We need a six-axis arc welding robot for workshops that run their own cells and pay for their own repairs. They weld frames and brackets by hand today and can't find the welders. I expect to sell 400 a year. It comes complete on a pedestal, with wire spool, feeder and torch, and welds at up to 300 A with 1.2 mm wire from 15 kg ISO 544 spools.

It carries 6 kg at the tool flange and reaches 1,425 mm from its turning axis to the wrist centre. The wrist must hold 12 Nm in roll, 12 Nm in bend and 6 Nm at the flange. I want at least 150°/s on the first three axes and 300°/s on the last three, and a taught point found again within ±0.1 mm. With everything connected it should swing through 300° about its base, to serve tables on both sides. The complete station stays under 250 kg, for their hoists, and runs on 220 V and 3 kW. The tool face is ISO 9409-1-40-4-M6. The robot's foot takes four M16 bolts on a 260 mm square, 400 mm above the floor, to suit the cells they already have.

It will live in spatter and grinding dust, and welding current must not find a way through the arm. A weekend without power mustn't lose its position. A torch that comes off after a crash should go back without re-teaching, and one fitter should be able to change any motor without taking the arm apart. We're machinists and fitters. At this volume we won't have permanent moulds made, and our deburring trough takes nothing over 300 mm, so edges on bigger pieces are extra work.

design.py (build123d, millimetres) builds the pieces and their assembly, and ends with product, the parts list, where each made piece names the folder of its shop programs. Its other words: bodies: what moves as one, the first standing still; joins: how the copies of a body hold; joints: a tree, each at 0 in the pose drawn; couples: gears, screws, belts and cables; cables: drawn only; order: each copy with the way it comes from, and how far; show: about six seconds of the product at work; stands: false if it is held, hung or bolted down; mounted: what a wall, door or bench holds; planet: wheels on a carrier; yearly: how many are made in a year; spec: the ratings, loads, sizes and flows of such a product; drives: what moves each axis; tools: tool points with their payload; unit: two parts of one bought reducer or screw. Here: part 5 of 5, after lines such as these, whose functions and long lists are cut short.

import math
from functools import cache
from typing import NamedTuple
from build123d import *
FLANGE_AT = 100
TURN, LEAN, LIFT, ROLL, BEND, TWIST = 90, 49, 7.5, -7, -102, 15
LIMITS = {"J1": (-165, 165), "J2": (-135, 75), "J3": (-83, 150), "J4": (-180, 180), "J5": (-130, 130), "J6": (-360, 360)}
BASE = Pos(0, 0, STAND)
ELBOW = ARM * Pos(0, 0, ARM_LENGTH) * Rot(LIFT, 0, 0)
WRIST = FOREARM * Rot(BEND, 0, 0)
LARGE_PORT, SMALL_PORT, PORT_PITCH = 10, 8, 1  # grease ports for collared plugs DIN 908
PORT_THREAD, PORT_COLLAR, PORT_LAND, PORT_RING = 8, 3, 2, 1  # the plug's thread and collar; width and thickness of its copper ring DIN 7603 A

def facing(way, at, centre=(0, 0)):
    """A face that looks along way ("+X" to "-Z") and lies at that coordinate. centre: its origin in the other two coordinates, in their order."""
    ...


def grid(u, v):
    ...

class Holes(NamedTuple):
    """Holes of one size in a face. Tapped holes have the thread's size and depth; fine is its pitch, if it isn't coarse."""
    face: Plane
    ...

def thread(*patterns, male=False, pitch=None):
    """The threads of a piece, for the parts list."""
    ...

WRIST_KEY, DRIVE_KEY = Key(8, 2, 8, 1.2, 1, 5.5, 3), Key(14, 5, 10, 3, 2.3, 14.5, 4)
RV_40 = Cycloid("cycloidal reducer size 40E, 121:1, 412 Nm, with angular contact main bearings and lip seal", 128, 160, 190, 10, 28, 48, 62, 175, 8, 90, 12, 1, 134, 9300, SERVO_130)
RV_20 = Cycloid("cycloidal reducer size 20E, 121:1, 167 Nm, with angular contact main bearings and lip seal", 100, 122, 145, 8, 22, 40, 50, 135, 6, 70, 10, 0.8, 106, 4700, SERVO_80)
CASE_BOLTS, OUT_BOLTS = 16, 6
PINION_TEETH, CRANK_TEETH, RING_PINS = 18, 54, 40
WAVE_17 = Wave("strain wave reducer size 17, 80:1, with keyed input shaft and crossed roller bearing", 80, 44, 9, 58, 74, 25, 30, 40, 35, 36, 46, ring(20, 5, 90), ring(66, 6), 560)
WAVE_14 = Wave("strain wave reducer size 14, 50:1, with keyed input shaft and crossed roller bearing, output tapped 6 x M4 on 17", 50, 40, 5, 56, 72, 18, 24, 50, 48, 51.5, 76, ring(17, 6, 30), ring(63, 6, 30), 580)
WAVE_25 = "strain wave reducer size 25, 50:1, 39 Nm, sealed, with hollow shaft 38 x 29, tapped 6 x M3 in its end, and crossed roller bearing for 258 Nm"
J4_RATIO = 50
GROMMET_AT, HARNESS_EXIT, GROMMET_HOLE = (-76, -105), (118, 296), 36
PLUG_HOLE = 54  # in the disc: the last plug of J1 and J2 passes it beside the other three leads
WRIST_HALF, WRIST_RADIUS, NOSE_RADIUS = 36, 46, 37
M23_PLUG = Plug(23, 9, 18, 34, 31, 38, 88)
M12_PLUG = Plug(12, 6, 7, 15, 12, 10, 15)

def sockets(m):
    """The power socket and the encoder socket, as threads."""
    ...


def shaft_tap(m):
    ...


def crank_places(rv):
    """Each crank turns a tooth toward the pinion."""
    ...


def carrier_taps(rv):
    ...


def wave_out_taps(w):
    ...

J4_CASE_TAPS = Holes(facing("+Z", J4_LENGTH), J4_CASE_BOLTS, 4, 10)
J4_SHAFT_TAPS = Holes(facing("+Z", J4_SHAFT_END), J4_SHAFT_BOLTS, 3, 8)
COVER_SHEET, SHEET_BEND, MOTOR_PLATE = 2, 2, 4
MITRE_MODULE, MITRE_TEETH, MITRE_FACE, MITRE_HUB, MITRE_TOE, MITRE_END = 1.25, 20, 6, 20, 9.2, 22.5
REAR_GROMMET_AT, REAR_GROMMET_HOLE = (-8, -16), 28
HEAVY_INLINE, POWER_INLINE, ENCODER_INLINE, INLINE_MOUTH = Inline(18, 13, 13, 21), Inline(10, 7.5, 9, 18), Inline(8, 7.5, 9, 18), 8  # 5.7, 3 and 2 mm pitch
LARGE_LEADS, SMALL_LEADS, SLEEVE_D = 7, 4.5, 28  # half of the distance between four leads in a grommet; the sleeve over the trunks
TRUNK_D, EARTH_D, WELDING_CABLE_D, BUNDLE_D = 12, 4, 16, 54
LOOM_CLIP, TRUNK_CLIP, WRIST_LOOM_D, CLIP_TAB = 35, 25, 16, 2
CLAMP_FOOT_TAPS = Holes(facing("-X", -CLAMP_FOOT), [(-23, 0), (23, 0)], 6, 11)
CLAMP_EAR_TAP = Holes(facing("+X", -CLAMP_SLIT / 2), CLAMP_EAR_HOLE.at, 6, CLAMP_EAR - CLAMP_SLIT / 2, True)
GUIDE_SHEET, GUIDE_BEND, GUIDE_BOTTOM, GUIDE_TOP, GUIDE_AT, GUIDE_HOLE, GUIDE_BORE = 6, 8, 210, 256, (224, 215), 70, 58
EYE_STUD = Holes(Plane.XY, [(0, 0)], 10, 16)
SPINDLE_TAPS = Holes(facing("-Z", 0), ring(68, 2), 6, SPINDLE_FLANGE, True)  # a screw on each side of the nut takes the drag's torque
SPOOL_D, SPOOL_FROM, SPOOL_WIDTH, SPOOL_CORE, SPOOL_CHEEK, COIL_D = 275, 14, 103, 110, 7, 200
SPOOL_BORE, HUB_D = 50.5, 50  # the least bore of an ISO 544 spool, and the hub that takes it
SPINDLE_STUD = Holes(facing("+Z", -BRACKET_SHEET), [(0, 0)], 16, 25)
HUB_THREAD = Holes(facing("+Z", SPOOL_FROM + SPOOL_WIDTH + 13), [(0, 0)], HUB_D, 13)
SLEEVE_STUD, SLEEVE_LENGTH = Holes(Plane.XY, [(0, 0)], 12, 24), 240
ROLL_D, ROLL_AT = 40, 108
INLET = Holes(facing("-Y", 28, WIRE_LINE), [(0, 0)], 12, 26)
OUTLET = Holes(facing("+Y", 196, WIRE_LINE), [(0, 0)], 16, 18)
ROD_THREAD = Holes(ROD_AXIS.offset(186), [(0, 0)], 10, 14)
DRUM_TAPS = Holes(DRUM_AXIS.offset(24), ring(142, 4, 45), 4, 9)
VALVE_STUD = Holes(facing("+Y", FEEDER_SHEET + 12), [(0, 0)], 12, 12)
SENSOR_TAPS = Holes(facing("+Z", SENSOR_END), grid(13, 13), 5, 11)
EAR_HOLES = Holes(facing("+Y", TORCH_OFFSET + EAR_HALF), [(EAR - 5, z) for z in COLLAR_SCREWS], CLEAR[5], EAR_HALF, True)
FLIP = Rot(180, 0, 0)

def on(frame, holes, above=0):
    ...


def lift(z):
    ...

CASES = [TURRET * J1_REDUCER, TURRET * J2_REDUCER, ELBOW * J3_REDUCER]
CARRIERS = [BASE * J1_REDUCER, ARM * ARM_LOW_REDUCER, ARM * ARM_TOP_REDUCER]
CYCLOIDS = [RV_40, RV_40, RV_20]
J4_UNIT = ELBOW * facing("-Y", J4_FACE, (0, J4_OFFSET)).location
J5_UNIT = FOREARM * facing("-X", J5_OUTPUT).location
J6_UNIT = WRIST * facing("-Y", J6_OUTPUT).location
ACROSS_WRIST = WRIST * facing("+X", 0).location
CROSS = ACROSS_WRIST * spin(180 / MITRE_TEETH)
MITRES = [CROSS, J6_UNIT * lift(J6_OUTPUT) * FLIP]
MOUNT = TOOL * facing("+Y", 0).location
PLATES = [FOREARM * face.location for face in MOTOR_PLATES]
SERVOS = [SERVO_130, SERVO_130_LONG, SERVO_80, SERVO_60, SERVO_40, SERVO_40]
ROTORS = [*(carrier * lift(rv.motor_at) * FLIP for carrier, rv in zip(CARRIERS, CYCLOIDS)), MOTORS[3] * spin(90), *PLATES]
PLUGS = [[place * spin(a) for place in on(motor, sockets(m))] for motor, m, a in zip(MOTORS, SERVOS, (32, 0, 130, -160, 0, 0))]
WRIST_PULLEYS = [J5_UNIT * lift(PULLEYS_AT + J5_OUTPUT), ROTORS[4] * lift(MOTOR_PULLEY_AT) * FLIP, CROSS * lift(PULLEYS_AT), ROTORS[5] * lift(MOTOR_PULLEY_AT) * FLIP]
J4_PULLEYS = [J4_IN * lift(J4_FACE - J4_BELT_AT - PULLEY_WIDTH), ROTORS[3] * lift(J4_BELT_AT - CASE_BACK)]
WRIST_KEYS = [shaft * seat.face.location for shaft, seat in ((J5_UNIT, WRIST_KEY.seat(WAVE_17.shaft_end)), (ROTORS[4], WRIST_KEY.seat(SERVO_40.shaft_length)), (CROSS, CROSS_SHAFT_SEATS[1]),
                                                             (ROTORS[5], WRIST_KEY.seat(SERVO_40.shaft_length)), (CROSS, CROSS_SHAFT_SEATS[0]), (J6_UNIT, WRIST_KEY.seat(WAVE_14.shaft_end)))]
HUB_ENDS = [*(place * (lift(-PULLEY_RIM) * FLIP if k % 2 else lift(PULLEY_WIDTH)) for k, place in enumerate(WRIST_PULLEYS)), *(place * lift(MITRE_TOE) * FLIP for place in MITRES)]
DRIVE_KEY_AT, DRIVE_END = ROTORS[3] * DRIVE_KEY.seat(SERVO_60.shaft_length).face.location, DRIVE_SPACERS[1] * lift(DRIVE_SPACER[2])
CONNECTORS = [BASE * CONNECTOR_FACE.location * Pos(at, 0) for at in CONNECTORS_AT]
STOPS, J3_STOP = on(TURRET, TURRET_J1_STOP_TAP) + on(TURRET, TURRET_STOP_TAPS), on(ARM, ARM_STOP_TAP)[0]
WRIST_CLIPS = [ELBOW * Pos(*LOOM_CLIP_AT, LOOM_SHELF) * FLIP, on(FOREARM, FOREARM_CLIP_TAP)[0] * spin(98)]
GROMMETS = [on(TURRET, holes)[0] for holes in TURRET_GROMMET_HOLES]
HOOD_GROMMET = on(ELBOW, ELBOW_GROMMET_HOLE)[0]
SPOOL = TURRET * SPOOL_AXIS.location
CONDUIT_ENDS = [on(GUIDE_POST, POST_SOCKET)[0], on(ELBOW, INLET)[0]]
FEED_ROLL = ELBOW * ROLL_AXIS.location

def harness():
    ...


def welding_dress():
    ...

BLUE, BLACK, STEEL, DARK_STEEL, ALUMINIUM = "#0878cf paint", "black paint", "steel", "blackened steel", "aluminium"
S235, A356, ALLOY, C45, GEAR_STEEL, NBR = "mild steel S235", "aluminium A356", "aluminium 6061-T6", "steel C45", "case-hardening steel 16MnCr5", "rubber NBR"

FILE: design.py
MADE = {
    "Pedestal foot": (S235, BLACK), "Pedestal column": (S235, BLACK), "Pedestal top": (S235, BLACK),
    "Base": ("cast iron", BLUE), "Turret": ("ductile iron", BLUE), "Lower arm": (A356, BLUE), "Elbow housing": (A356, BLUE), "Forearm": (A356, BLUE), "Forearm cover": (A356, BLUE), "Wrist body": (A356, BLUE),
    "Large pinion": (GEAR_STEEL, STEEL), "Small pinion": (GEAR_STEEL, STEEL), "Guide tube": (ALLOY, ALUMINIUM),
    "Shaft spacer": (C45, DARK_STEEL), "Gear spacer": (C45, DARK_STEEL), "Drive spacer": (C45, DARK_STEEL), "End washer": (C45, DARK_STEEL), "Drive washer": (C45, DARK_STEEL),
    "Hollow pulley": (ALLOY, ALUMINIUM), "Drive pulley": (ALLOY, ALUMINIUM), "Wrist pulley": (ALLOY, ALUMINIUM), "Belt case": (ALLOY, BLACK), "Belt lid": (S235, BLACK), "Motor plate": (S235, "zinc steel"),
    "Trunnion": (C45, DARK_STEEL), "Trunnion cap": (S235, "zinc steel"), "Cross shaft": (C45, DARK_STEEL), "Tool flange": (C45, DARK_STEEL),
    "Connector plate": (S235, "dark grey paint"), "Battery lid": (S235, "dark grey paint"), "Back-up board": ("FR4", "green plastic"), "Arm cover": (S235, BLUE), "Rear cover": (S235, BLACK), "Hood cover": (S235, BLACK), "Tie plate": (S235, BLACK),
    "Connector gasket": (NBR, "black rubber"), "Lid gasket": (NBR, "black rubber"), "Hood gasket": (NBR, "black rubber"), "Junction bracket": (S235, "zinc steel"), "Loom bracket": (S235, "zinc steel"),
    "Bundle guide": (S235, BLACK), "Bundle stay": (S235, BLACK),
    "Spool bracket": (S235, BLACK), "Guide post": ("acetal (POM)", "white plastic"), "Feeder plate": (S235, BLACK), "Feeder pad": ("phenolic laminate", "black plastic"),
    "Insulator": ("phenolic laminate", "black plastic"), "Torch bracket": (ALLOY, "#d8d2bc anodised aluminium"), "Torch collar": (ALLOY, "#d8d2bc anodised aluminium"),
}
# Cap screws are grade 12.9. All screws go in with thread locker; the grease plugs are tightened on their copper rings.
STANDARD = {
    "ISO4762 M16x60": ["Foot bolt"], "ISO4762 M16x25": ["Stop screw"], "ISO4762 M12x40": ["Base carrier screw"], "ISO4762 M12x35": ["Shoulder carrier screw"], "ISO4762 M12x20": ["Elbow stop screw"],
    "ISO4762 M10x30": ["Elbow carrier screw"], "ISO4762 M8x35": ["Large case screw"], "ISO4762 M8x25": ["Large motor screw", "Torch collar screw"], "ISO4762 M8x20": ["Spool bracket screw"], "ISO4762 M8x16": ["Bundle guide screw"],
    "ISO4762 M6x50": ["Large pinion screw"], "ISO4762 M6x30": ["Small case screw"], "ISO4762 M6x25": ["Guide post screw"], "ISO4762 M6x20": ["Insulator screw", "Feeder screw", "Bundle clamp screw"],
    "ISO4762 M6x16": ["Bundle stay screw", "Clamp foot screw", "Hub screw"], "ISO10642 M6x16": ["Feeder plate screw"],
    "ISO4762 M5x40": ["Small pinion screw"], "ISO4762 M5x20": ["Sensor screw", "Torch bracket screw", "Torch clamp screw"], "ISO4762 M5x16": ["Small motor screw", "Belt case screw"],
    "ISO4762 M5x14": ["Connector plate screw"], "ISO4762 M5x8": ["Clip screw", "Earth screw"],
    "ISO4762 M4x20": ["Roll output screw", "Roll case screw", "Roll motor screw"], "ISO4762 M4x14": ["Bend output screw"], "ISO4762 M4x12": ["Motor plate screw", "Forearm cover screw"],
    "ISO4762 M4x10": ["Wrist motor screw", "Terminal screw", "Feeder motor screw", "Connector screw", "Tool flange screw"], "ISO4762 M4x8": ["Junction screw", "Loom bracket screw"],
    "ISO4762 M3x25": ["Trunnion screw"], "ISO4762 M3x14": ["Roll pulley screw"], "ISO4762 M3x12": ["Bend case screw", "Twist case screw"], "ISO4762 M3x6": ["Board screw"],
    "ISO7380 M4x8": ["Belt lid screw", "Arm cover screw", "Rear cover screw", "Tie plate screw", "Sling plate screw"], "ISO7380 M4x10": ["Battery lid screw", "Hood cover screw"], "ISO7380 M5x10": ["Hood earth screw", "Loom clip screw"],
    "ISO10642 M4x12": ["Drive pulley screw"], "ISO10642 M3x10": ["Wrist pulley screw", "Mitre gear screw"],
    "ISO7089 M16": ["Foot washer", "Spindle washer"], "ISO7089 M12": ["Shoulder carrier washer"], "ISO7089 M10": ["Elbow carrier washer"], "ISO7089 M6": ["Insulator washer", "Hub washer"], "ISO7089 M4": ["Roll motor washer"],
    "ISO7040 M16": ["Spindle nut"], "ISO4035 M12": ["Valve nut"], "ISO4032 M5": ["Hood earth nut", "Loom clip nut"], "ISO4032 M4": ["Roll motor nut"], "STANDOFF M3x8": ["Standoff"],
    "ISO2338 10x20": ["Foot dowel"], "ISO2338 6x12": ["Flange dowel"], "ISO2338 4x10": ["Bend dowel", "Twist dowel", "Torch dowel"],
    "BEARING 698": ["Shaft bearing inner ring", "Shaft bearing outer ring"],
    "ORING 157x2": ["Large case O-ring"], "ORING 119x2": ["Small case O-ring"], "ORING 113x2": ["Large motor O-ring"], "ORING 73x2": ["Small motor O-ring"], "ORING 30x2": ["Carrier O-ring"],
}


def bought(name, material, finish, grams, threads=()):
    return {"bought": name, "material": material, "finish": finish, "grams": round(grams, 1), **({"threads": list(threads)} if threads else {})}


def motor_pieces(kind, m):
    parts = {"housing": ("aluminium", BLACK, 0.26, thread(sockets(m), male=True, pitch=1)), "stator": ("copper", "copper", 0.28), "rotor": ("steel", STEEL, 0.21, thread(shaft_tap(m))),
             "bearing": ("steel", STEEL, 0.02), "brake": ("steel", DARK_STEEL, 0.18), "encoder": ("plastic", "green plastic", 0.03), **({"seal": (NBR, "black rubber", 0.001)} if m.in_grease else {})}
    return {f"{kind} motor {part}": bought(m.name, material, finish, share * m.grams, *more) for part, (material, finish, share, *more) in parts.items()}


def cycloid_pieces(kind, rv):
    parts = {"case": ("steel", BLUE, 0.31), "carrier": ("steel", STEEL, 0.55, thread(carrier_taps(rv))), "crank": ("steel", STEEL, 0.022), "bearing": ("steel", STEEL, 0.045), "seal": (NBR, "black rubber", 0.006)}
    return {f"{kind} reducer {part}": bought(rv.name, material, finish, share * rv.grams, *more) for part, (material, finish, share, *more) in parts.items()}


def wave_pieces(kind, name, grams, input_taps, output_taps=(), case_taps_=(), output_finish=STEEL):
    parts = {"reducer case": (DARK_STEEL, 0.53, case_taps_), "reducer output": (output_finish, 0.27, output_taps), "wave generator": (STEEL, 0.13, input_taps), "reducer bearing": (STEEL, 0.07, ())}
    return {f"{kind} {part}": bought(name, "steel", finish, share * grams, taps) for part, (finish, share, taps) in parts.items()}


AXIS_MOTORS = [("Turret", 1), ("Shoulder", 1), ("Elbow", 1), ("Roll", 1), ("Wrist", 1), ("Wrist", 2)]
AXIS_REDUCERS = [("Large", 1), ("Large", 2), ("Small", 1)]
FEEDER = "wire feeder for robots, 24 V 80 W disc motor with gearbox and encoder, 1.2 mm wire"
TORCH = "MIG torch for robots, 350 A, air cooled, 24 degree neck, with index lug"
TORCH_CABLE = "torch cable 350 A, feeder end with strain relief"
HUB = f"spool hub {HUB_D} mm for ISO 544 spools, with drag brake"
CONNECTOR = "heavy-duty connector size 16 B, 40 poles 500 V 16 A, keyed, with hood and gland"
WIRE_SPOOL = "spool of copper-coated welding wire ER70S-6, 1.2 mm, 15 kg"
BOUGHT = {
    **{name: piece for (kind, _), m in zip(AXIS_MOTORS, SERVOS) for name, piece in motor_pieces(kind, m).items()},
    **cycloid_pieces("Large", RV_40), **cycloid_pieces("Small", RV_20),
    **wave_pieces("Roll", WAVE_25, 2100, thread(J4_SHAFT_TAPS), (), thread(J4_CASE_TAPS), BLUE),
    **{name: piece for kind, w in (("Bend", WAVE_17), ("Twist", WAVE_14)) for name, piece in wave_pieces(kind, w.name, w.grams, thread(WRIST_KEY.end_tap(w.shaft_end)), thread(wave_out_taps(w))).items()},
    **{f"{kind} key": bought(f"parallel key DIN 6885 A {k.width} x {k.width} x {k.length}", "steel", STEEL, grams) for kind, k, grams in (("Wrist", WRIST_KEY, 0.2), ("Drive", DRIVE_KEY, 1.8))},
    **{f"{kind} {use} plug": bought(f"angled round plug M{p.thread}, {insert}", "zinc", "dark grey plastic", grams, thread(Holes(Plane.XY, [(0, 0)], p.thread, p.grip), pitch=1))
       for kind, p, amps, grams in (("Large", M23_PLUG, 28, 160), ("Small", M12_PLUG, 12, 20)) for use, insert in (("motor", f"6 poles 250 V {amps} A, power coding"), ("encoder", "8 poles 30 V 2 A, signal coding"))},
    **{f"Junction {use} {part}": bought(f"latching in-line connector, 6 poles {rating}, snap-in, coded for its axis", "PA6", finish, grams)
       for use, rating, finish, grams in (("heavy", "600 V 23 A", "black plastic", 6), ("power", "600 V 8.5 A", "black plastic", 2), ("encoder", "125 V 3 A", "white plastic", 2)) for part in ("socket", "plug")},
    **{f"{kind} belt": bought(f"timing belt HTD {length}-5M-9", "rubber CR", "black rubber", length * 0.035) for kind, length in (("Roll", 340), ("Bend", 420), ("Twist", 580))},
    **{f"Support bearing {part} ring": bought("thin ball bearing 6809-2RS, 45 x 58 x 7", "steel", STEEL, grams) for part, grams in (("inner", 14), ("outer", 26))},
    "Mitre gear": bought("mitre gear, module 1.25, 20 teeth, hardened, bore 8 with keyway", "steel", DARK_STEEL, 30),
    "Connector socket": bought(CONNECTOR, "aluminium", "grey paint", 330), "Connector hood": bought(CONNECTOR, "aluminium", "grey paint", 300), "Connector gland": bought(CONNECTOR, "plastic", "light grey plastic", 45),
    "Stop sleeve": bought("polyurethane sleeve 24 x 34 x 12, 90 Shore A", "TPU", "black rubber", 6), "Elbow stop sleeve": bought("polyurethane sleeve 18 x 28 x 12, 90 Shore A", "TPU", "black rubber", 5),
    "Earth lug": bought("ring terminal M5, 2.5 mm2, with toothed ring", "copper", "nickel", 2),
    **{f"{kind} plug": bought(f"collared screw plug DIN 908 M{d}x{PORT_PITCH}", "steel", "zinc steel", grams, thread(Holes(Plane.XY, [(0, 0)], d, PORT_THREAD, fine=PORT_PITCH), male=True))
       for kinds, d, grams in ((("Large grease", "Outlet"), LARGE_PORT, 7), (("Small grease", "Wrist grease"), SMALL_PORT, 5)) for kind in kinds},
    **{f"{kind} sealing ring": bought(f"copper sealing washer DIN 7603 A {d} x {d + 2 * PORT_LAND} x {PORT_RING}", "copper", "copper", 0.6) for kind, d in (("Large", LARGE_PORT), ("Small", SMALL_PORT))},
    "Feeder bush": bought("insulating shoulder bush M6, 8 x 10", "phenolic laminate", "black plastic", 0.7),
    "Eye bolt": bought("eye bolt DIN 580 M10", "steel", "zinc steel", 95, thread(EYE_STUD, male=True)),
    "Sling plate": bought("engraved warning plate 50 x 40 x 2: hang the arm in a sling before this motor comes out, round the elbow for J2, round the forearm for J3", "aluminium", "#f2c200 paint", 10.6),
    "Loom clip": bought(f"rubber-lined P-clip {LOOM_CLIP}", "steel", "zinc steel", 18), "Trunk clip": bought(f"rubber-lined P-clip {TRUNK_CLIP}", "steel", "zinc steel", 14),
    "Cable clip": bought(f"rubber-lined P-clip {WELDING_CABLE_D}", "steel", "zinc steel", 10), "Guide bush": bought(f"split sliding bush {GUIDE_HOLE} x {GUIDE_BORE} for dress packs", "TPU", "black plastic", 30),
    "Wrist loom clip": bought(f"rubber-lined P-clip {WRIST_LOOM_D}", "steel", "zinc steel", 10),
    "Bundle clamp": bought(f"hinged clamp for dress packs of {BUNDLE_D}, with a foot for 2 x M6", "aluminium", "grey paint", 190, thread(CLAMP_FOOT_TAPS, CLAMP_EAR_TAP)),
    "Turret grommet": bought(f"split grommet {PLUG_HOLE} for 2 leads of 11.5 and 2 of 7", "rubber CR", "black rubber", 48), "Trunk grommet": bought(f"split grommet {GROMMET_HOLE} for a sleeve of {SLEEVE_D}", "rubber CR", "black rubber", 14),
    "Hood grommet": bought(f"split grommet {GROMMET_HOLE} for 2 leads of {TRUNK_D} and 1 of {EARTH_D}", "rubber CR", "black rubber", 12), "Rear grommet": bought(f"split grommet {REAR_GROMMET_HOLE} for 4 leads of 5 to 8", "rubber CR", "black rubber", 6),
    "Hub spindle": bought(HUB, "steel", "zinc steel", 675, thread(SPINDLE_STUD, male=True) + thread(SPINDLE_TAPS)), "Hub drum": bought(HUB, "PA6", "black plastic", 260, thread(HUB_THREAD, male=True, pitch=3)),
    "Hub nut": bought("spool hub nut M50", "PA6", "black plastic", 40, thread(Holes(facing("+Z", HUB_THREAD.depth), [(0, 0)], HUB_D, HUB_THREAD.depth), pitch=3)),
    "Spool": bought(WIRE_SPOOL, "PS", "black plastic", 650), "Wire coil": bought(WIRE_SPOOL, "steel", "copper", 12500),
    "Conduit end": bought("wire conduit end with nipple M12 and sleeve", "rubber CR", "dark grey rubber", 190, thread(SLEEVE_STUD, male=True)),
    "Feeder housing": bought(FEEDER, "aluminium", ALUMINIUM, 2500, thread(INLET, OUTLET, DRUM_TAPS) + thread(ROD_THREAD, male=True)), "Feeder motor": bought(FEEDER, "steel", "#a89f80 zinc steel", 1300), "Feed roll": bought(FEEDER, "steel", STEEL, 380),
    "Pressure knob": bought(FEEDER, "plastic", "dark grey plastic", 60, thread(ROD_THREAD)),
    "Gas valve": bought("solenoid gas valve 24 V 5 W, 2 ways, bulkhead M12, with compression fittings for its hoses", "brass", "nickel", 210, thread(VALVE_STUD, male=True)),
    "Terminal block": bought("barrier terminal block, two decks of 5 poles 20 A, with cover", "PA6", "light grey plastic", 30),
    "Torch plug": bought(TORCH_CABLE, "brass", "brass", 380, thread(Holes(Plane.XY, [(0, 0)], OUTLET.d, 16), male=True)), "Torch cable sleeve": bought(TORCH_CABLE, "rubber CR", "#b5402f rubber", 260),
    "Shock sensor": bought("torch shock sensor with opening contact, 24 V 0.1 A", "aluminium", BLACK, 750, thread(SENSOR_TAPS)),
    "Torch body": bought(TORCH, "plastic", "black plastic", 520), "Torch neck": bought(TORCH, "copper", "black rubber", 240), "Gas nozzle": bought(TORCH, "copper", "nickel", 70), "Contact tip": bought(TORCH, "copper", "copper", 60),
}


# ---------------------------------------------------------------- bodies, joints and order of assembly
def copies(name, last=1, first=1):
    return [f"{name}-{k}" for k in range(first, last + 1)]


def nth(name, n, count=1):
    """The nth set of count copies."""
    return copies(name, n * count, (n - 1) * count + 1)


def one(*names):
    return [f"{name}-1" for name in names]


def of_motor(axis, part, count=1):
    kind, n = AXIS_MOTORS[axis - 1]
    return nth(f"{kind} motor {part}", n, count)


def of_reducer(axis, part, count=1):
    kind, n = AXIS_REDUCERS[axis - 1]
    return nth(f"{kind} {part}", n, count)


def stator_side(axis):
    return [copy for part, count in (("housing", 1), ("stator", 1), ("bearing", 2), ("brake", 1), ("encoder", 1), ("seal", int(SERVOS[axis - 1].in_grease))) for copy in of_motor(axis, part, count)]


def plugs(axis):
    kind, n = ("Large", axis) if axis < 3 else ("Small", axis - 2)
    return nth(f"{kind} motor plug", n) + nth(f"{kind} encoder plug", n)


def junction(part):
    return one(f"Junction heavy {part}") + copies(f"Junction power {part}", 3) + copies(f"Junction encoder {part}", 4)


def case_side(axis):
    return of_reducer(axis, "reducer case") + of_reducer(axis, "reducer bearing", 2) + of_reducer(axis, "reducer seal")


def geared_drive(axis):
    """What the housing of J1, J2 or J3 carries."""
    return case_side(axis) + of_reducer(axis, "case O-ring") + of_reducer(axis, "case screw", CASE_BOLTS) + stator_side(axis) + of_reducer(axis, "motor O-ring") + of_reducer(axis, "motor screw", 4) + plugs(axis)


def wrist_pulley_set(n):
    return nth("Wrist pulley", n) + nth("Wrist key", n) + nth("End washer", n) + nth("Wrist pulley screw", n)


def mitre_set(n):
    return nth("Mitre gear", n) + nth("Wrist key", n + 4) + nth("End washer", n + 4) + nth("Mitre gear screw", n)


def hinge(name, on_body, moves, place, **more):
    return {"name": name, "type": "hinge", "on": on_body, "moves": moves, "at": list(place.position), "axis": list(Plane(place).z_dir), **more}


def put(what, place=None, travel=0, **more):
    """A step: the copies come in against the place's z."""
    return {"put": what, **({"from": list(Plane(place).z_dir), "travel": travel} if place else {}), **more}


def screws(what, place, travel=30):
    return put(what, place, travel)


def aside(name, steps, place=None, travel=0):
    return [{"group": name, "steps": steps}, put([f"@{name}"], place, travel)]


def fit_reducer(axis):
    unit = case_side(axis) + of_reducer(axis, "reducer carrier") + of_reducer(axis, "reducer crank", 2)
    outward = CASES[axis - 1] * FLIP
    return [*aside(f"J{axis} reducer", [put(unit), put(of_reducer(axis, "case O-ring"), CASES[axis - 1], 25), put(nth("Carrier O-ring", axis), outward, 10)], outward, 70), screws(of_reducer(axis, "case screw", CASE_BOLTS), outward, 45)]


def fit_geared_motor(axis):
    shaft = ROTORS[axis - 1]
    steps = [put(stator_side(axis) + of_motor(axis, "rotor")), put(of_reducer(axis, "motor O-ring"), shaft, 45), put(of_reducer(axis, "pinion"), shaft, 30), screws(of_reducer(axis, "pinion screw"), shaft, 55)]
    return [*aside(f"J{axis} motor", steps, shaft * FLIP, 130), screws(of_reducer(axis, "motor screw", 4), shaft * FLIP), put(plugs(axis), PLUGS[axis - 1][0], 12)]


def fit_hub(n):
    """One of the four wrist pulleys, or of the two mitre gears that follow them."""
    (hub, key, washer, screw), end = wrist_pulley_set(n) if n < 5 else mitre_set(n - 4), HUB_ENDS[n - 1]
    return [put([key], WRIST_KEYS[n - 1], 5), put([hub], end, 16), put([washer], end, 10), screws([screw], end, 15)]


def fit_wrist_motor(axis):
    n, plate = axis - 4, PLATES[axis - 5]
    steps = [put(stator_side(axis) + of_motor(axis, "rotor")), put(nth("Motor plate", n), plate, 30), screws(of_motor(axis, "screw", 4), plate * FLIP), put(nth("Shaft spacer", 2 * n - 1), plate, 30), *fit_hub(2 * n)]
    return [*aside(f"J{axis} motor", steps, plate, 115), screws(nth("Motor plate screw", n, 4), plate)]


def fit_wrist_plugs(axis):
    """Through the window in the other side of the forearm."""
    path = [list(Plane(PLUGS[axis - 1][0]).z_dir * (M12_PLUG.grip + 0.5)), list(Plane(PLATES[axis - 5]).z_dir * -70)]
    return [put([plug], path=path) for plug in plugs(axis)]


def fit_junction():
    """By hand through the hood's window, sockets up into the shelf and plugs down into them: the two that lie behind its ears first, then the rest of the rear row, then the front row."""
    axes = Plane(ELBOW)
    return [put(junction(part)[first:last], path=[list(axes.z_dir * rise), *([list(axes.x_dir * inward)] if inward else []), list(axes.y_dir * 70)])
            for first, last, inward in ((0, 1, 7), (3, 4, -7), (1, 3, 0), (4, 8, 0)) for part, rise in (("socket", -INLINE_MOUTH - COVER_SHEET - 1), ("plug", INLINE_MOUTH))]


def fit_carrier(name, place):
    return [put(copies(f"{name} carrier {part}", OUT_BOLTS), place, 90) for part in ("washer", "screw")]


def fit_cover(name, count, place):
    return [put(one(name), place, 20), screws(copies(f"{name} screw", count), place)]


def assembly_order():
    # Base and turret are joined on a trestle, from below, and then set on the pedestal. The harness is drawn in as each link is added
    # Each belt is laid over its pulleys with the motor slid in, then tensioned in the slots; the steps call that wound
    up, down, right, left, front, rear = BASE, BASE * FLIP, ACROSS_WRIST, J5_UNIT, J4_UNIT * FLIP, J4_UNIT
    turret = [put(one("Turret")), *fit_reducer(1), put(one("Trunk clip"), down, 40), screws(nth("Clip screw", 2), down, 40), put(one("Turret grommet"), GROMMETS[0], 15), put(one("Trunk grommet"), GROMMETS[1], 15)]
    stand = [put(one("Pedestal foot")), put(one("Pedestal column"), up, 20), put(one("Pedestal top"), up, 20), put(copies("Foot dowel", 2), up, 20)]
    base = [put(one("Base")), put(one("Loom clip", "Earth lug"), up, 180), screws(one("Clip screw", "Earth screw"), up, 180),
            *aside("turret", turret, up, 120), screws(copies("Base carrier screw", OUT_BOLTS), down, 120), put(nth("Large sealing ring", 5), down, 90), screws(one("Outlet plug"), down, 90)]
    lid = [put(one("Battery lid")), put(copies("Standoff", 4), up, 12), put(one("Back-up board"), down, 10), screws(copies("Board screw", 4), down)]
    cross = [put(one("Cross shaft")), put(nth("Shaft bearing inner ring", 1) + nth("Shaft bearing outer ring", 1), left, 25), put(nth("Shaft bearing inner ring", 2) + nth("Shaft bearing outer ring", 2), right, 35)]
    trunnion = [put(one("Trunnion")), *aside("cross shaft", cross, right, 50), put(one("Support bearing inner ring", "Support bearing outer ring"), right, 35),
                put(one("Gear spacer"), left, 20), *fit_hub(5)]
    wave = lambda kind: one(f"{kind} reducer case", f"{kind} reducer output", f"{kind} wave generator", f"{kind} reducer bearing")
    twist = [put(wave("Twist")), put(nth("Shaft spacer", 4), J6_UNIT, 30), *fit_hub(6)]
    flange = [put(one("Tool flange")), put(copies("Twist dowel", 2), J6_UNIT, 12), put(one("Flange dowel"), MOUNT, 10)]
    wrist = [put(one("Wrist body")), put(copies("Bend dowel", 2), left, 15), put(nth("Small sealing ring", 3), WRIST * FLIP, 15), screws(one("Wrist grease plug"), WRIST * FLIP, 15)]
    roll = [put(wave("Roll")), put(one("Guide tube"), front, 100)]
    forearm = [put(one("Forearm")), *aside("wrist", wrist, MOUNT, 110), put(wave("Bend"), left, 40), screws(copies("Bend case screw", 6), left), screws(copies("Bend output screw", 5), right, 100),
               *aside("trunnion", trunnion, right, 60), put(one("Trunnion cap"), right, 30), screws(copies("Trunnion screw", 4), right),
               *aside("J6 reducer", twist, MOUNT, 65), screws(copies("Twist case screw", 6), MOUNT), *aside("tool flange", flange, MOUNT, 10), screws(copies("Tool flange screw", 6), MOUNT), put(nth("Shaft spacer", 2), right, 30),
               *fit_hub(1), *fit_hub(3), *fit_wrist_motor(5), *fit_wrist_motor(6), *fit_wrist_plugs(5), *fit_wrist_plugs(6), put(one("Bend belt"), in_place="wound"), put(one("Twist belt"), in_place="wound"),
               *aside("J4 reducer", roll, rear, 20), screws(copies("Roll output screw", 8), rear, 40)]
    elbow = [put(one("Elbow housing")), *fit_reducer(3), put(copies("Small sealing ring", 2), CASES[2], 60), screws(copies("Small grease plug", 2), CASES[2], 60), *fit_geared_motor(3),
             put(nth("Sling plate", 2), CASES[2], 20), screws(copies("Sling plate screw", 4, 3), CASES[2]), put(one("Hood grommet"), HOOD_GROMMET, 15)]
    roll_motor = [put(stator_side(4) + of_motor(4, "rotor")), put(one("Drive spacer"), front, 35), put(one("Drive key"), DRIVE_KEY_AT, 8), put(one("Drive pulley"), front, 25), put(nth("Drive spacer", 2), front, 15),
                  put(one("Drive washer"), front, 10), screws(one("Drive pulley screw"), front), put(plugs(4), PLUGS[3][0], 10)]
    rear_cover = [put(one("Rear cover")), put(one("Rear grommet"), rear, 10)]
    hood = [put(one("Hood cover")), screws(one("Hood earth screw"), front), put(nth("Earth lug", 3), rear, 25), screws(one("Hood earth nut"), rear)]
    loom = [put(one("Loom bracket")), put(one("Wrist loom clip"), WRIST_CLIPS[0], 10), screws(one("Loom clip screw"), WRIST_CLIPS[0]), screws(one("Loom clip nut"), ELBOW)]
    feeder = [put(one("Feeder housing", "Feeder motor", "Feed roll", "Pressure knob")), screws(copies("Feeder motor screw", 4), CASES[2] * FLIP, 40)]
    connector_face, arm_side, elbow_left = CONNECTORS[0], CASES[1] * FLIP, CASES[2]
    torch = one("Torch body", "Torch neck", "Gas nozzle", "Contact tip")
    off_torch = on(MOUNT, EAR_HOLES)[0]
    return [
        *aside("stand", stand), *aside("base", base, up, 20),
        *(put(nth(name, k), path=[[0, 0, rise], [x, y, 0]]) for name, rise in (("Foot washer", 10), ("Foot bolt", 65)) for k, (x, y) in enumerate(grid(60, 60), 1)),  # sideways in under the turret
        put(one("Connector gasket"), connector_face, 10), *fit_cover("Connector plate", 6, connector_face), put(copies("Connector socket", 2) + copies("Connector hood", 2) + copies("Connector gland", 2), connector_face, 20), screws(copies("Connector screw", 8), connector_face, 160),
        screws(one("Stop screw"), down), put(one("Stop sleeve"), down, 20), put(one("Lid gasket"), up, 10), *aside("battery lid", lid, up, 40), screws(copies("Battery lid screw", 4), up, 15),
        *(put(nth(name, axis, 2), CASES[axis - 1], 20) for axis in (1, 2) for name in ("Large sealing ring", "Large grease plug")), put(copies("Eye bolt", 2), up, 20), *fit_geared_motor(1), *fit_reducer(2), *fit_geared_motor(2),
        put(nth("Sling plate", 1), CASES[1], 20), screws(copies("Sling plate screw", 2), CASES[1]),
        screws(copies("Stop screw", 3, 2), arm_side), put(copies("Stop sleeve", 3, 2), arm_side, 20),
        put(one("Lower arm"), arm_side, 30), *fit_carrier("Shoulder", arm_side), put(copies("Large sealing ring", 7, 6), arm_side, 90), screws(copies("Outlet plug", 3, 2), arm_side, 90),
        screws(one("Elbow stop screw"), J3_STOP), put(one("Elbow stop sleeve"), J3_STOP, 20),
        put(copies("Trunk clip", 3, 2) + nth("Earth lug", 2), arm_side, 70), screws(copies("Clip screw", 4, 3) + nth("Earth screw", 2), arm_side, 70),
        *aside("elbow", elbow, elbow_left, 30), *fit_carrier("Elbow", arm_side), *fit_cover("Arm cover", 6, arm_side),
        *aside("forearm", forearm, front, 100), screws(copies("Roll case screw", 8), rear, 150), put(one("Hollow pulley"), rear, 120), screws(copies("Roll pulley screw", 6), rear, 120),
        put(one("Belt case"), elbow_left, 20), screws(copies("Belt case screw", 4), elbow_left, 20), *aside("J4 motor", roll_motor, rear, 40), screws(of_motor(4, "screw", 4), rear),
        put(of_motor(4, "washer", 4), front, 40), screws(of_motor(4, "nut", 4), front, 40),
        put(one("Roll belt"), in_place="wound"), *fit_cover("Belt lid", 4, front),
        # The elbow's clip is closed round the wrist's loom behind the housing; the loom is then drawn forward, and clipped through the forearm's right window.
        *aside("loom bracket", loom, rear, 90), screws(copies("Loom bracket screw", 2), rear), put(nth("Wrist loom clip", 2), path=[list(Plane(WRIST_CLIPS[1]).z_dir * 4), list(Plane(WRIST_CLIPS[1]).x_dir * -14), list(Plane(WRIST_CLIPS[1]).z_dir * 80)]),
        screws(nth("Clip screw", 6), right, 90), *(step for n, side in ((1, left), (2, right)) for step in (put(nth("Forearm cover", n), side, 35), screws(nth("Forearm cover screw", n, 6), side, 40))),
        *aside("rear cover", rear_cover, rear, 15), screws(copies("Rear cover screw", 4), rear),
        put(one("Junction bracket"), front, 55), screws(copies("Junction screw", 2), front), *fit_junction(),
        put(one("Hood gasket"), front, 10), *aside("hood cover", hood, front, 20), screws(copies("Hood cover screw", 4), front),
        *fit_cover("Tie plate", 2, arm_side), *fit_cover("Feeder plate", 4, ELBOW), put(one("Terminal block"), ELBOW, 10), screws(copies("Terminal screw", 2), ELBOW), put(one("Gas valve"), rear, 35), put(one("Valve nut"), front, 35),
        put(one("Cable clip"), ELBOW * FLIP, 10), screws(nth("Clip screw", 5), ELBOW * FLIP, 15), put(one("Feeder pad"), ELBOW, 10), *aside("feeder", feeder, ELBOW, 60), put(copies("Feeder bush", 4), ELBOW, 15), screws(copies("Feeder screw", 4), ELBOW, 22),
        put(one("Torch plug", "Torch cable sleeve"), front, 25), put(nth("Conduit end", 2), rear, 30),
        *fit_cover("Spool bracket", 3, up), put(one("Hub spindle", "Hub drum"), SPOOL, 40), put(one("Spindle washer") + copies("Hub washer", 2), SPOOL * FLIP, 30), screws(one("Spindle nut") + copies("Hub screw", 2), SPOOL * FLIP),
        put(one("Spool", "Wire coil"), SPOOL, 135), put(one("Hub nut"), SPOOL, 30), put(one("Guide post"), SPOOL, 10), screws(copies("Guide post screw", 2), SPOOL * FLIP), put(nth("Conduit end", 1), CONDUIT_ENDS[0], 30),
        *fit_cover("Bundle guide", 2, arm_side), put(one("Guide bush"), up, 20),
        *fit_cover("Bundle stay", 2, rear), put(one("Bundle clamp"), arm_side, 20), screws(copies("Clamp foot screw", 2), elbow_left), screws(one("Bundle clamp screw"), arm_side),
        put(one("Insulator"), MOUNT, 20), put(copies("Insulator washer", 4), MOUNT, 15), screws(copies("Insulator screw", 4), MOUNT),
        put(nth("Torch dowel", 1), MOUNT, 10), put(one("Shock sensor"), MOUNT, 10), screws(copies("Sensor screw", 4), MOUNT, 100), put(nth("Torch dowel", 2), MOUNT, 10), *fit_cover("Torch bracket", 4, MOUNT),
        put(copies("Torch dowel", 4, 3), off_torch, 10), put(one("Torch collar"), off_torch, 10), screws(copies("Torch collar screw", 2), off_torch * FLIP),
        put(nth("Torch dowel", 5), MOUNT, 10), put(torch, MOUNT, 200), screws(copies("Torch clamp screw", 2), off_torch),
    ]


POSE = dict(zip(LIMITS, (TURN, LEAN, LIFT, ROLL, BEND, TWIST)))
LINKS = ["frame", "turret", "arm", "elbow", "forearm", "wrist", "tool"]
AXES = [CASES[0], CASES[1] * FLIP, CASES[2] * FLIP, J4_UNIT * FLIP, J5_UNIT * FLIP, J6_UNIT * FLIP]
# Rated and peak torque in N m, and speed in degrees a second. The torque is the lesser of what the reducer bears and what the motor gives through it,
# at 80% for a cycloidal and 70% for a strain wave reducer; at full speed the motors run at 3500 to 5000 rpm.
RATINGS = [(412, 1029, 175), (412, 1029, 175), (167, 412, 185), (33, 98, 330), (17.9, 53, 360), (7, 23, 600)]
# the links that carry the case and the carrier of J1 to J3, and which way the cranks turn
CYCLOID_LINKS = [("turret", "frame", 1), ("turret", "arm", 1), ("elbow", "arm", -1)]

product = {
    "name": "Six-axis arc welding robot",
    "yearly": 400,
    "pieces": {**{name: {"folder": name.lower().replace(" ", "_").replace("-", ""), "material": material, "finish": finish} for name, (material, finish) in MADE.items()},
               **{name: {"bought": size, **({"finish": DARK_STEEL} if size.startswith("ISO4762") else {})} for size, names in STANDARD.items() for name in names}, **BOUGHT},
    "bodies": {
        "frame": one("Pedestal foot", "Pedestal column", "Pedestal top", "Base"),
        "turret": [*one("Turret", "Trunk clip", "Spool bracket", "Hub spindle", "Spindle washer", "Spindle nut", "Guide post", "Conduit end", "Turret grommet", "Trunk grommet", "Bundle guide", "Guide bush", "Sling plate"),
                   *geared_drive(1), *geared_drive(2), *nth("Clip screw", 2), *copies("Bundle guide screw", 2), *copies("Sling plate screw", 2), *copies("Stop screw", 3), *copies("Stop sleeve", 3),
                   *copies("Large grease plug", 4), *copies("Large sealing ring", 4), *copies("Eye bolt", 2), *copies("Guide post screw", 2), *copies("Spool bracket screw", 3), *copies("Hub washer", 2), *copies("Hub screw", 2)],
        "arm": [*one("Lower arm", "Arm cover", "Elbow stop screw", "Elbow stop sleeve"), *of_reducer(2, "reducer carrier"), *of_reducer(3, "reducer carrier"), *nth("Earth lug", 2), *nth("Earth screw", 2),
                *(copy for name in ("Shoulder", "Elbow") for part in ("washer", "screw") for copy in copies(f"{name} carrier {part}", OUT_BOLTS)),
                *copies("Arm cover screw", 6), *copies("Trunk clip", 3, 2), *copies("Clip screw", 4, 3), *copies("Outlet plug", 3, 2), *copies("Large sealing ring", 7, 6), *copies("Carrier O-ring", 3, 2)],
        "elbow": [*one("Elbow housing", "Roll reducer case", "Roll belt", "Belt case", "Belt lid", "Rear cover", "Rear grommet", "Hood cover", "Hood gasket", "Junction bracket", "Cable clip", "Feeder plate", "Feeder housing", "Feeder motor",
                       "Hood grommet", "Hood earth screw", "Hood earth nut", "Feeder pad", "Tie plate", "Pressure knob", "Gas valve", "Valve nut", "Terminal block", "Torch plug", "Torch cable sleeve"), *geared_drive(3), *stator_side(4), *plugs(4), *nth("Conduit end", 2), *copies("Roll case screw", 8),
                  *(copy for name in ("Roll motor", "Belt case", "Belt lid", "Rear cover", "Hood cover", "Feeder plate", "Feeder", "Feeder motor") for copy in copies(f"{name} screw", 4)),
                  *nth("Earth lug", 3), *nth("Sling plate", 2), *copies("Sling plate screw", 4, 3), *copies("Feeder bush", 4), *copies("Small grease plug", 2), *copies("Junction screw", 2), *copies("Terminal screw", 2), *copies("Tie plate screw", 2),
                  *of_motor(4, "washer", 4), *of_motor(4, "nut", 4), *junction("socket"), *junction("plug"), *nth("Clip screw", 5),
                  *one("Loom bracket", "Wrist loom clip", "Loom clip screw", "Loom clip nut", "Bundle stay", "Bundle clamp", "Bundle clamp screw"),
                  *(copy for name in ("Loom bracket screw", "Bundle stay screw", "Clamp foot screw", "Small sealing ring") for copy in copies(name, 2))],
        "forearm": [*one("Forearm", "Roll reducer output", "Roll reducer bearing", "Guide tube", "Bend reducer case", "Bend reducer bearing", "Support bearing outer ring", "Bend belt", "Twist belt"), *stator_side(5), *stator_side(6), *plugs(5), *plugs(6),
                    *copies("Roll output screw", 8), *copies("Bend case screw", 6), *copies("Motor plate", 2), *copies("Motor plate screw", 8), *copies("Wrist motor screw", 8), *copies("Forearm cover", 2), *copies("Forearm cover screw", 12),
                    *nth("Wrist loom clip", 2), *nth("Clip screw", 6)],
        "wrist": [*one("Wrist body", "Bend reducer output", "Twist reducer case", "Twist reducer bearing", "Trunnion", "Trunnion cap", "Support bearing inner ring", "Wrist grease plug"), *copies("Bend output screw", 5), *copies("Twist case screw", 6),
                  *copies("Bend dowel", 2), *copies("Trunnion screw", 4), *copies("Shaft bearing outer ring", 2), *nth("Small sealing ring", 3)],
        "tool": [*one("Twist reducer output", "Tool flange", "Flange dowel", "Insulator", "Shock sensor", "Torch bracket", "Torch collar", "Torch body", "Torch neck", "Gas nozzle", "Contact tip"),
                 *(copy for name in ("Insulator", "Sensor", "Torch bracket") for copy in copies(f"{name} screw", 4)), *copies("Insulator washer", 4), *copies("Torch collar screw", 2), *copies("Torch clamp screw", 2),
                 *copies("Tool flange screw", 6), *copies("Twist dowel", 2), *copies("Torch dowel", 5)],
        **{f"J{axis} rotor": of_motor(axis, "rotor") + of_reducer(axis, "pinion") + of_reducer(axis, "pinion screw") for axis in (1, 2, 3)},
        **{f"J{axis} crank {k + 1}": [crank] for axis in (1, 2, 3) for k, crank in enumerate(of_reducer(axis, "reducer crank", 2))},
        "J4 input": one("Roll wave generator", "Hollow pulley") + copies("Roll pulley screw", 6),
        "J4 rotor": of_motor(4, "rotor") + one("Drive pulley", "Drive key", "Drive washer", "Drive pulley screw") + copies("Drive spacer", 2),
        "J5 input": one("Bend wave generator") + wrist_pulley_set(1), "J5 rotor": of_motor(5, "rotor") + wrist_pulley_set(2) + nth("Shaft spacer", 1),
        "J6 input": one("Twist wave generator") + mitre_set(2) + nth("Shaft spacer", 4), "J6 rotor": of_motor(6, "rotor") + wrist_pulley_set(4) + nth("Shaft spacer", 3),
        "cross shaft": one("Cross shaft", "Gear spacer") + copies("Shaft bearing inner ring", 2) + mitre_set(1) + wrist_pulley_set(3) + nth("Shaft spacer", 2),
        "spool": one("Hub drum", "Hub nut", "Spool", "Wire coil"), "feed roll": one("Feed roll"),
    },
    "joins": [
        ["Pedestal column-1", "Pedestal foot-1", "weld"], ["Pedestal column-1", "Pedestal top-1", "weld"], ["Guide tube-1", "Roll reducer output-1", "press"], ["Flange dowel-1", "Tool flange-1", "press"],
        *([copy, "Battery lid-1", "press"] for copy in copies("Standoff", 4)), *([copy, "Turret-1", "press"] for copy in one("Turret grommet", "Trunk grommet")),
        *([copy, holder, "press"] for kind, holder in (("Bend", "Wrist body-1"), ("Twist", "Tool flange-1")) for copy in copies(f"{kind} dowel", 2)), *([copy, "Pedestal top-1", "press"] for copy in copies("Foot dowel", 2)),
        *([copy, holder, "press"] for copy, holder in zip(copies("Torch dowel", 5), one("Insulator", "Shock sensor", "Torch bracket", "Torch bracket", "Torch collar"))),
        *([buffer, screw, "press"] for buffer, screw in zip(copies("Stop sleeve", 3) + one("Elbow stop sleeve"), copies("Stop screw", 3) + one("Elbow stop screw"))),
        *([copy, "Junction bracket-1", "snap"] for copy in junction("socket")), ["Guide bush-1", "Bundle guide-1", "press"], ["Rear grommet-1", "Rear cover-1", "press"], ["Hood grommet-1", "Elbow housing-1", "press"],
        *([copy, "Cross shaft-1", "press"] for copy in copies("Shaft bearing inner ring", 2)), ["Support bearing outer ring-1", "Forearm-1", "press"], ["Torch collar-1", "Torch body-1", "clamp"],
    ],

    "joints": [
        *(hinge(name, LINKS[k], LINKS[k + 1], AXES[k], range=[limit - POSE[name] for limit in LIMITS[name]]) for k, name in enumerate(LIMITS)),
        *(hinge(f"J{k + 1} crank {i + 1}", carrier, f"J{k + 1} crank {i + 1}", CARRIERS[k] * place) for k, (_, carrier, _) in enumerate(CYCLOID_LINKS) for i, place in enumerate(crank_places(CYCLOIDS[k]))),
        *(hinge(f"J{k + 1} rotor", case, f"J{k + 1} rotor", ROTORS[k] * FLIP) for k, (case, _, _) in enumerate(CYCLOID_LINKS)),
        hinge("J4 input", "elbow", "J4 input", J4_PULLEYS[0] * FLIP), hinge("J4 rotor", "elbow", "J4 rotor", ROTORS[3]),
        hinge("J5 input", "forearm", "J5 input", WRIST_PULLEYS[0] * FLIP), hinge("J5 rotor", "forearm", "J5 rotor", ROTORS[4] * FLIP),
        hinge("J6 input", "wrist", "J6 input", MITRES[1] * lift(MITRE_END)), hinge("cross shaft", "wrist", "cross shaft", CROSS * lift(WRIST_HALF)), hinge("J6 rotor", "forearm", "J6 rotor", ROTORS[5]),
        hinge("spool", "turret", "spool", SPOOL * lift(SPOOL_WIDTH / 2), holds_by=one("Hub spindle", "Hub drum")), hinge("wire feed", "elbow", "feed roll", FEED_ROLL),
    ],
    "couples": [
        *({"follows": f"J{k + 1} crank {i + 1}", "drive": f"J{k + 1}", "ratio": sign * RING_PINS, "between": [crank, *of_reducer(k + 1, "reducer case" if case == LINKS[k + 1] else "reducer carrier")], "unit": True}
          for k, (case, _, sign) in enumerate(CYCLOID_LINKS) for i, crank in enumerate(of_reducer(k + 1, "reducer crank", 2))),
        *({"follows": f"J{axis} rotor", "drive": f"J{axis} crank 1", "ratio": -CRANK_TEETH / PINION_TEETH - 1 / RING_PINS, "between": of_reducer(axis, "pinion") + of_reducer(axis, "reducer crank", 2)[:1], "planet": True} for axis in (1, 2, 3)),
        *({"follows": f"{axis} input", "drive": axis, "ratio": -ratio, "between": one(f"{kind} wave generator", f"{kind} reducer output"), "unit": True}
          for axis, kind, ratio in (("J4", "Roll", J4_RATIO), ("J5", "Bend", WAVE_17.ratio), ("J6", "Twist", WAVE_14.ratio))),
        {"follows": "J4 rotor", "drive": "J4 input", "between": one("Drive pulley", "Hollow pulley"), "belt": "Roll belt-1"},
        {"follows": "J5 rotor", "drive": "J5 input", "between": ["Wrist pulley-2", "Wrist pulley-1"], "belt": "Bend belt-1"},
        {"follows": "cross shaft", "drive": "J6 input", "ratio": -1, "between": copies("Mitre gear", 2)},
        {"follows": "J6 rotor", "drive": "cross shaft", "between": ["Wrist pulley-4", "Wrist pulley-3"], "belt": "Twist belt-1"},
    ],
    "drives": [
        *({"joint": name, "by": of_motor(k + 1, "stator") + of_motor(k + 1, "rotor"), "rated": rated, "peak": peak, "speed": speed, "brake": True, **({"with": "J5"} if name == "J6" else {})}
          for k, (name, (rated, peak, speed)) in enumerate(zip(LIMITS, RATINGS))),
        {"joint": "wire feed", "by": one("Feeder housing", "Feed roll"), "rated": 3, "peak": 6, "speed": 1050},
    ],
    "tools": [{"on": "Tool flange-1", "at": list((MOUNT * lift(FLANGE_AT)).position), "payload_kg": 6}],
    # Electrics. The cabinet, on 220 V at 3 kVA, holds the six drives, the 24 V supply and the two-channel stop circuit, which cuts the drives and lets the brakes close.
    # Each motor's thermal protector is read through its encoder and trips its drive. The controller caps the whole draw at 3 kW.
    # Power connector, 220 V three-phase from the drives, with earth: J1 6 A (18 A peak) and J2 8 A (24 A peak) on leads of their own, 4 x 1.5 mm2, over two 16 A pins a phase and 28 A plugs;
    #   J3 4 A (12 A peak) on 4 x 0.75 mm2, over one 16 A pin a phase and 23 A poles at the junction; J4 1.6 A (4.8 A peak), J5 and J6 1.1 A (3.3 A peak) on 4 x 0.34 mm2, over 8.5 A poles there.
    #   J3 to J6 run in the power trunk, then from the junction on a lead each. Brakes, 24 V from the brake relays: 0.8 A each at J1 and J2, 0.4 A at J3, 0.3 A at J4 to J6, on a pair in the same leads.
    #   That takes 36 of the 40 pins. The junction plugs of J5 and J6 pass the guide tube one after another, and the M23 plugs the hole in the turret, so these leads go in finished.
    # Earth: from the power connector to a lug of its own in the base, in the power trunk to a lug on the hood cover, from there to one in the lower arm, and in each motor's lead to its housing,
    #   which bonds turret, elbow and forearm.
    # Signal connector, 5 V 0.15 A and RS-485 from each drive's encoder input: J1 and J2 on leads of their own, J3 to J6 in the signal trunk, then from the junction on a lead each.
    # Back-up board, 3.6 V 0.3 mA from two lithium cells: by the red lead to the signal connector, and from there to the six encoders.
    # Sleeved bundle, from the welding supply: 350 A on 50 mm2 to the torch plug; shielding gas to the valve; and to the terminal block 24 V 5 A and encoder for the feeder,
    #   24 V 0.2 A for the gas valve, and the shock sensor's contact, 24 V 0.1 A, which lies in the stop circuit. Of the block's ten poles the encoder takes four, the others two each.
    # The welding current returns through the work's own cable; feeder pad, torch insulator, guide post and spool keep it off the robot.
    "cables": harness() + welding_dress(),
    "order": assembly_order(),
    "show": [
        {"move": {"J1": -111, "J2": -69.6, "J3": -14.1, "J4": 6.5, "J5": 42.4, "J6": -15}, "seconds": 1.5},
        {"move": {"J3": -25.9, "J5": 54.3}, "seconds": 0.5},
        *({"move": {**dict(zip(LIMITS, angles)), "wire feed": 720 * k, "spool": 720 * k * ROLL_D / COIL_D}, "seconds": 0.9, "steady": True}
          for k, angles in enumerate([(-101.6, -78.9, -13.2, 9.8, 50.9), (-93.8, -91.6, 6.1, 12.4, 44.8), (-87.7, -111.8, 39.9, 14.3, 32)], 1)),
        {"move": {"J2": -85, "J3": 35, "J4": 55, "J5": 20, "J6": -70}, "seconds": 0.7},
        {"move": dict.fromkeys(LIMITS, 0), "seconds": 1.5},
    ],
    "stands": False,
    "mounted": ["Pedestal foot-1"],
    "spec": {"grams": 216000, "volts": 220, "watts": 3000, "mates": [["Tool flange-1", "PCD 40"], ["Base-1", "holes 260"]],
             "loads": [{"on": "Hub spindle-1", "newtons": 200}, {"on": "Feeder plate-1", "newtons": 150}, {"on": "Tool flange-1", "newtons": 60}]},
}
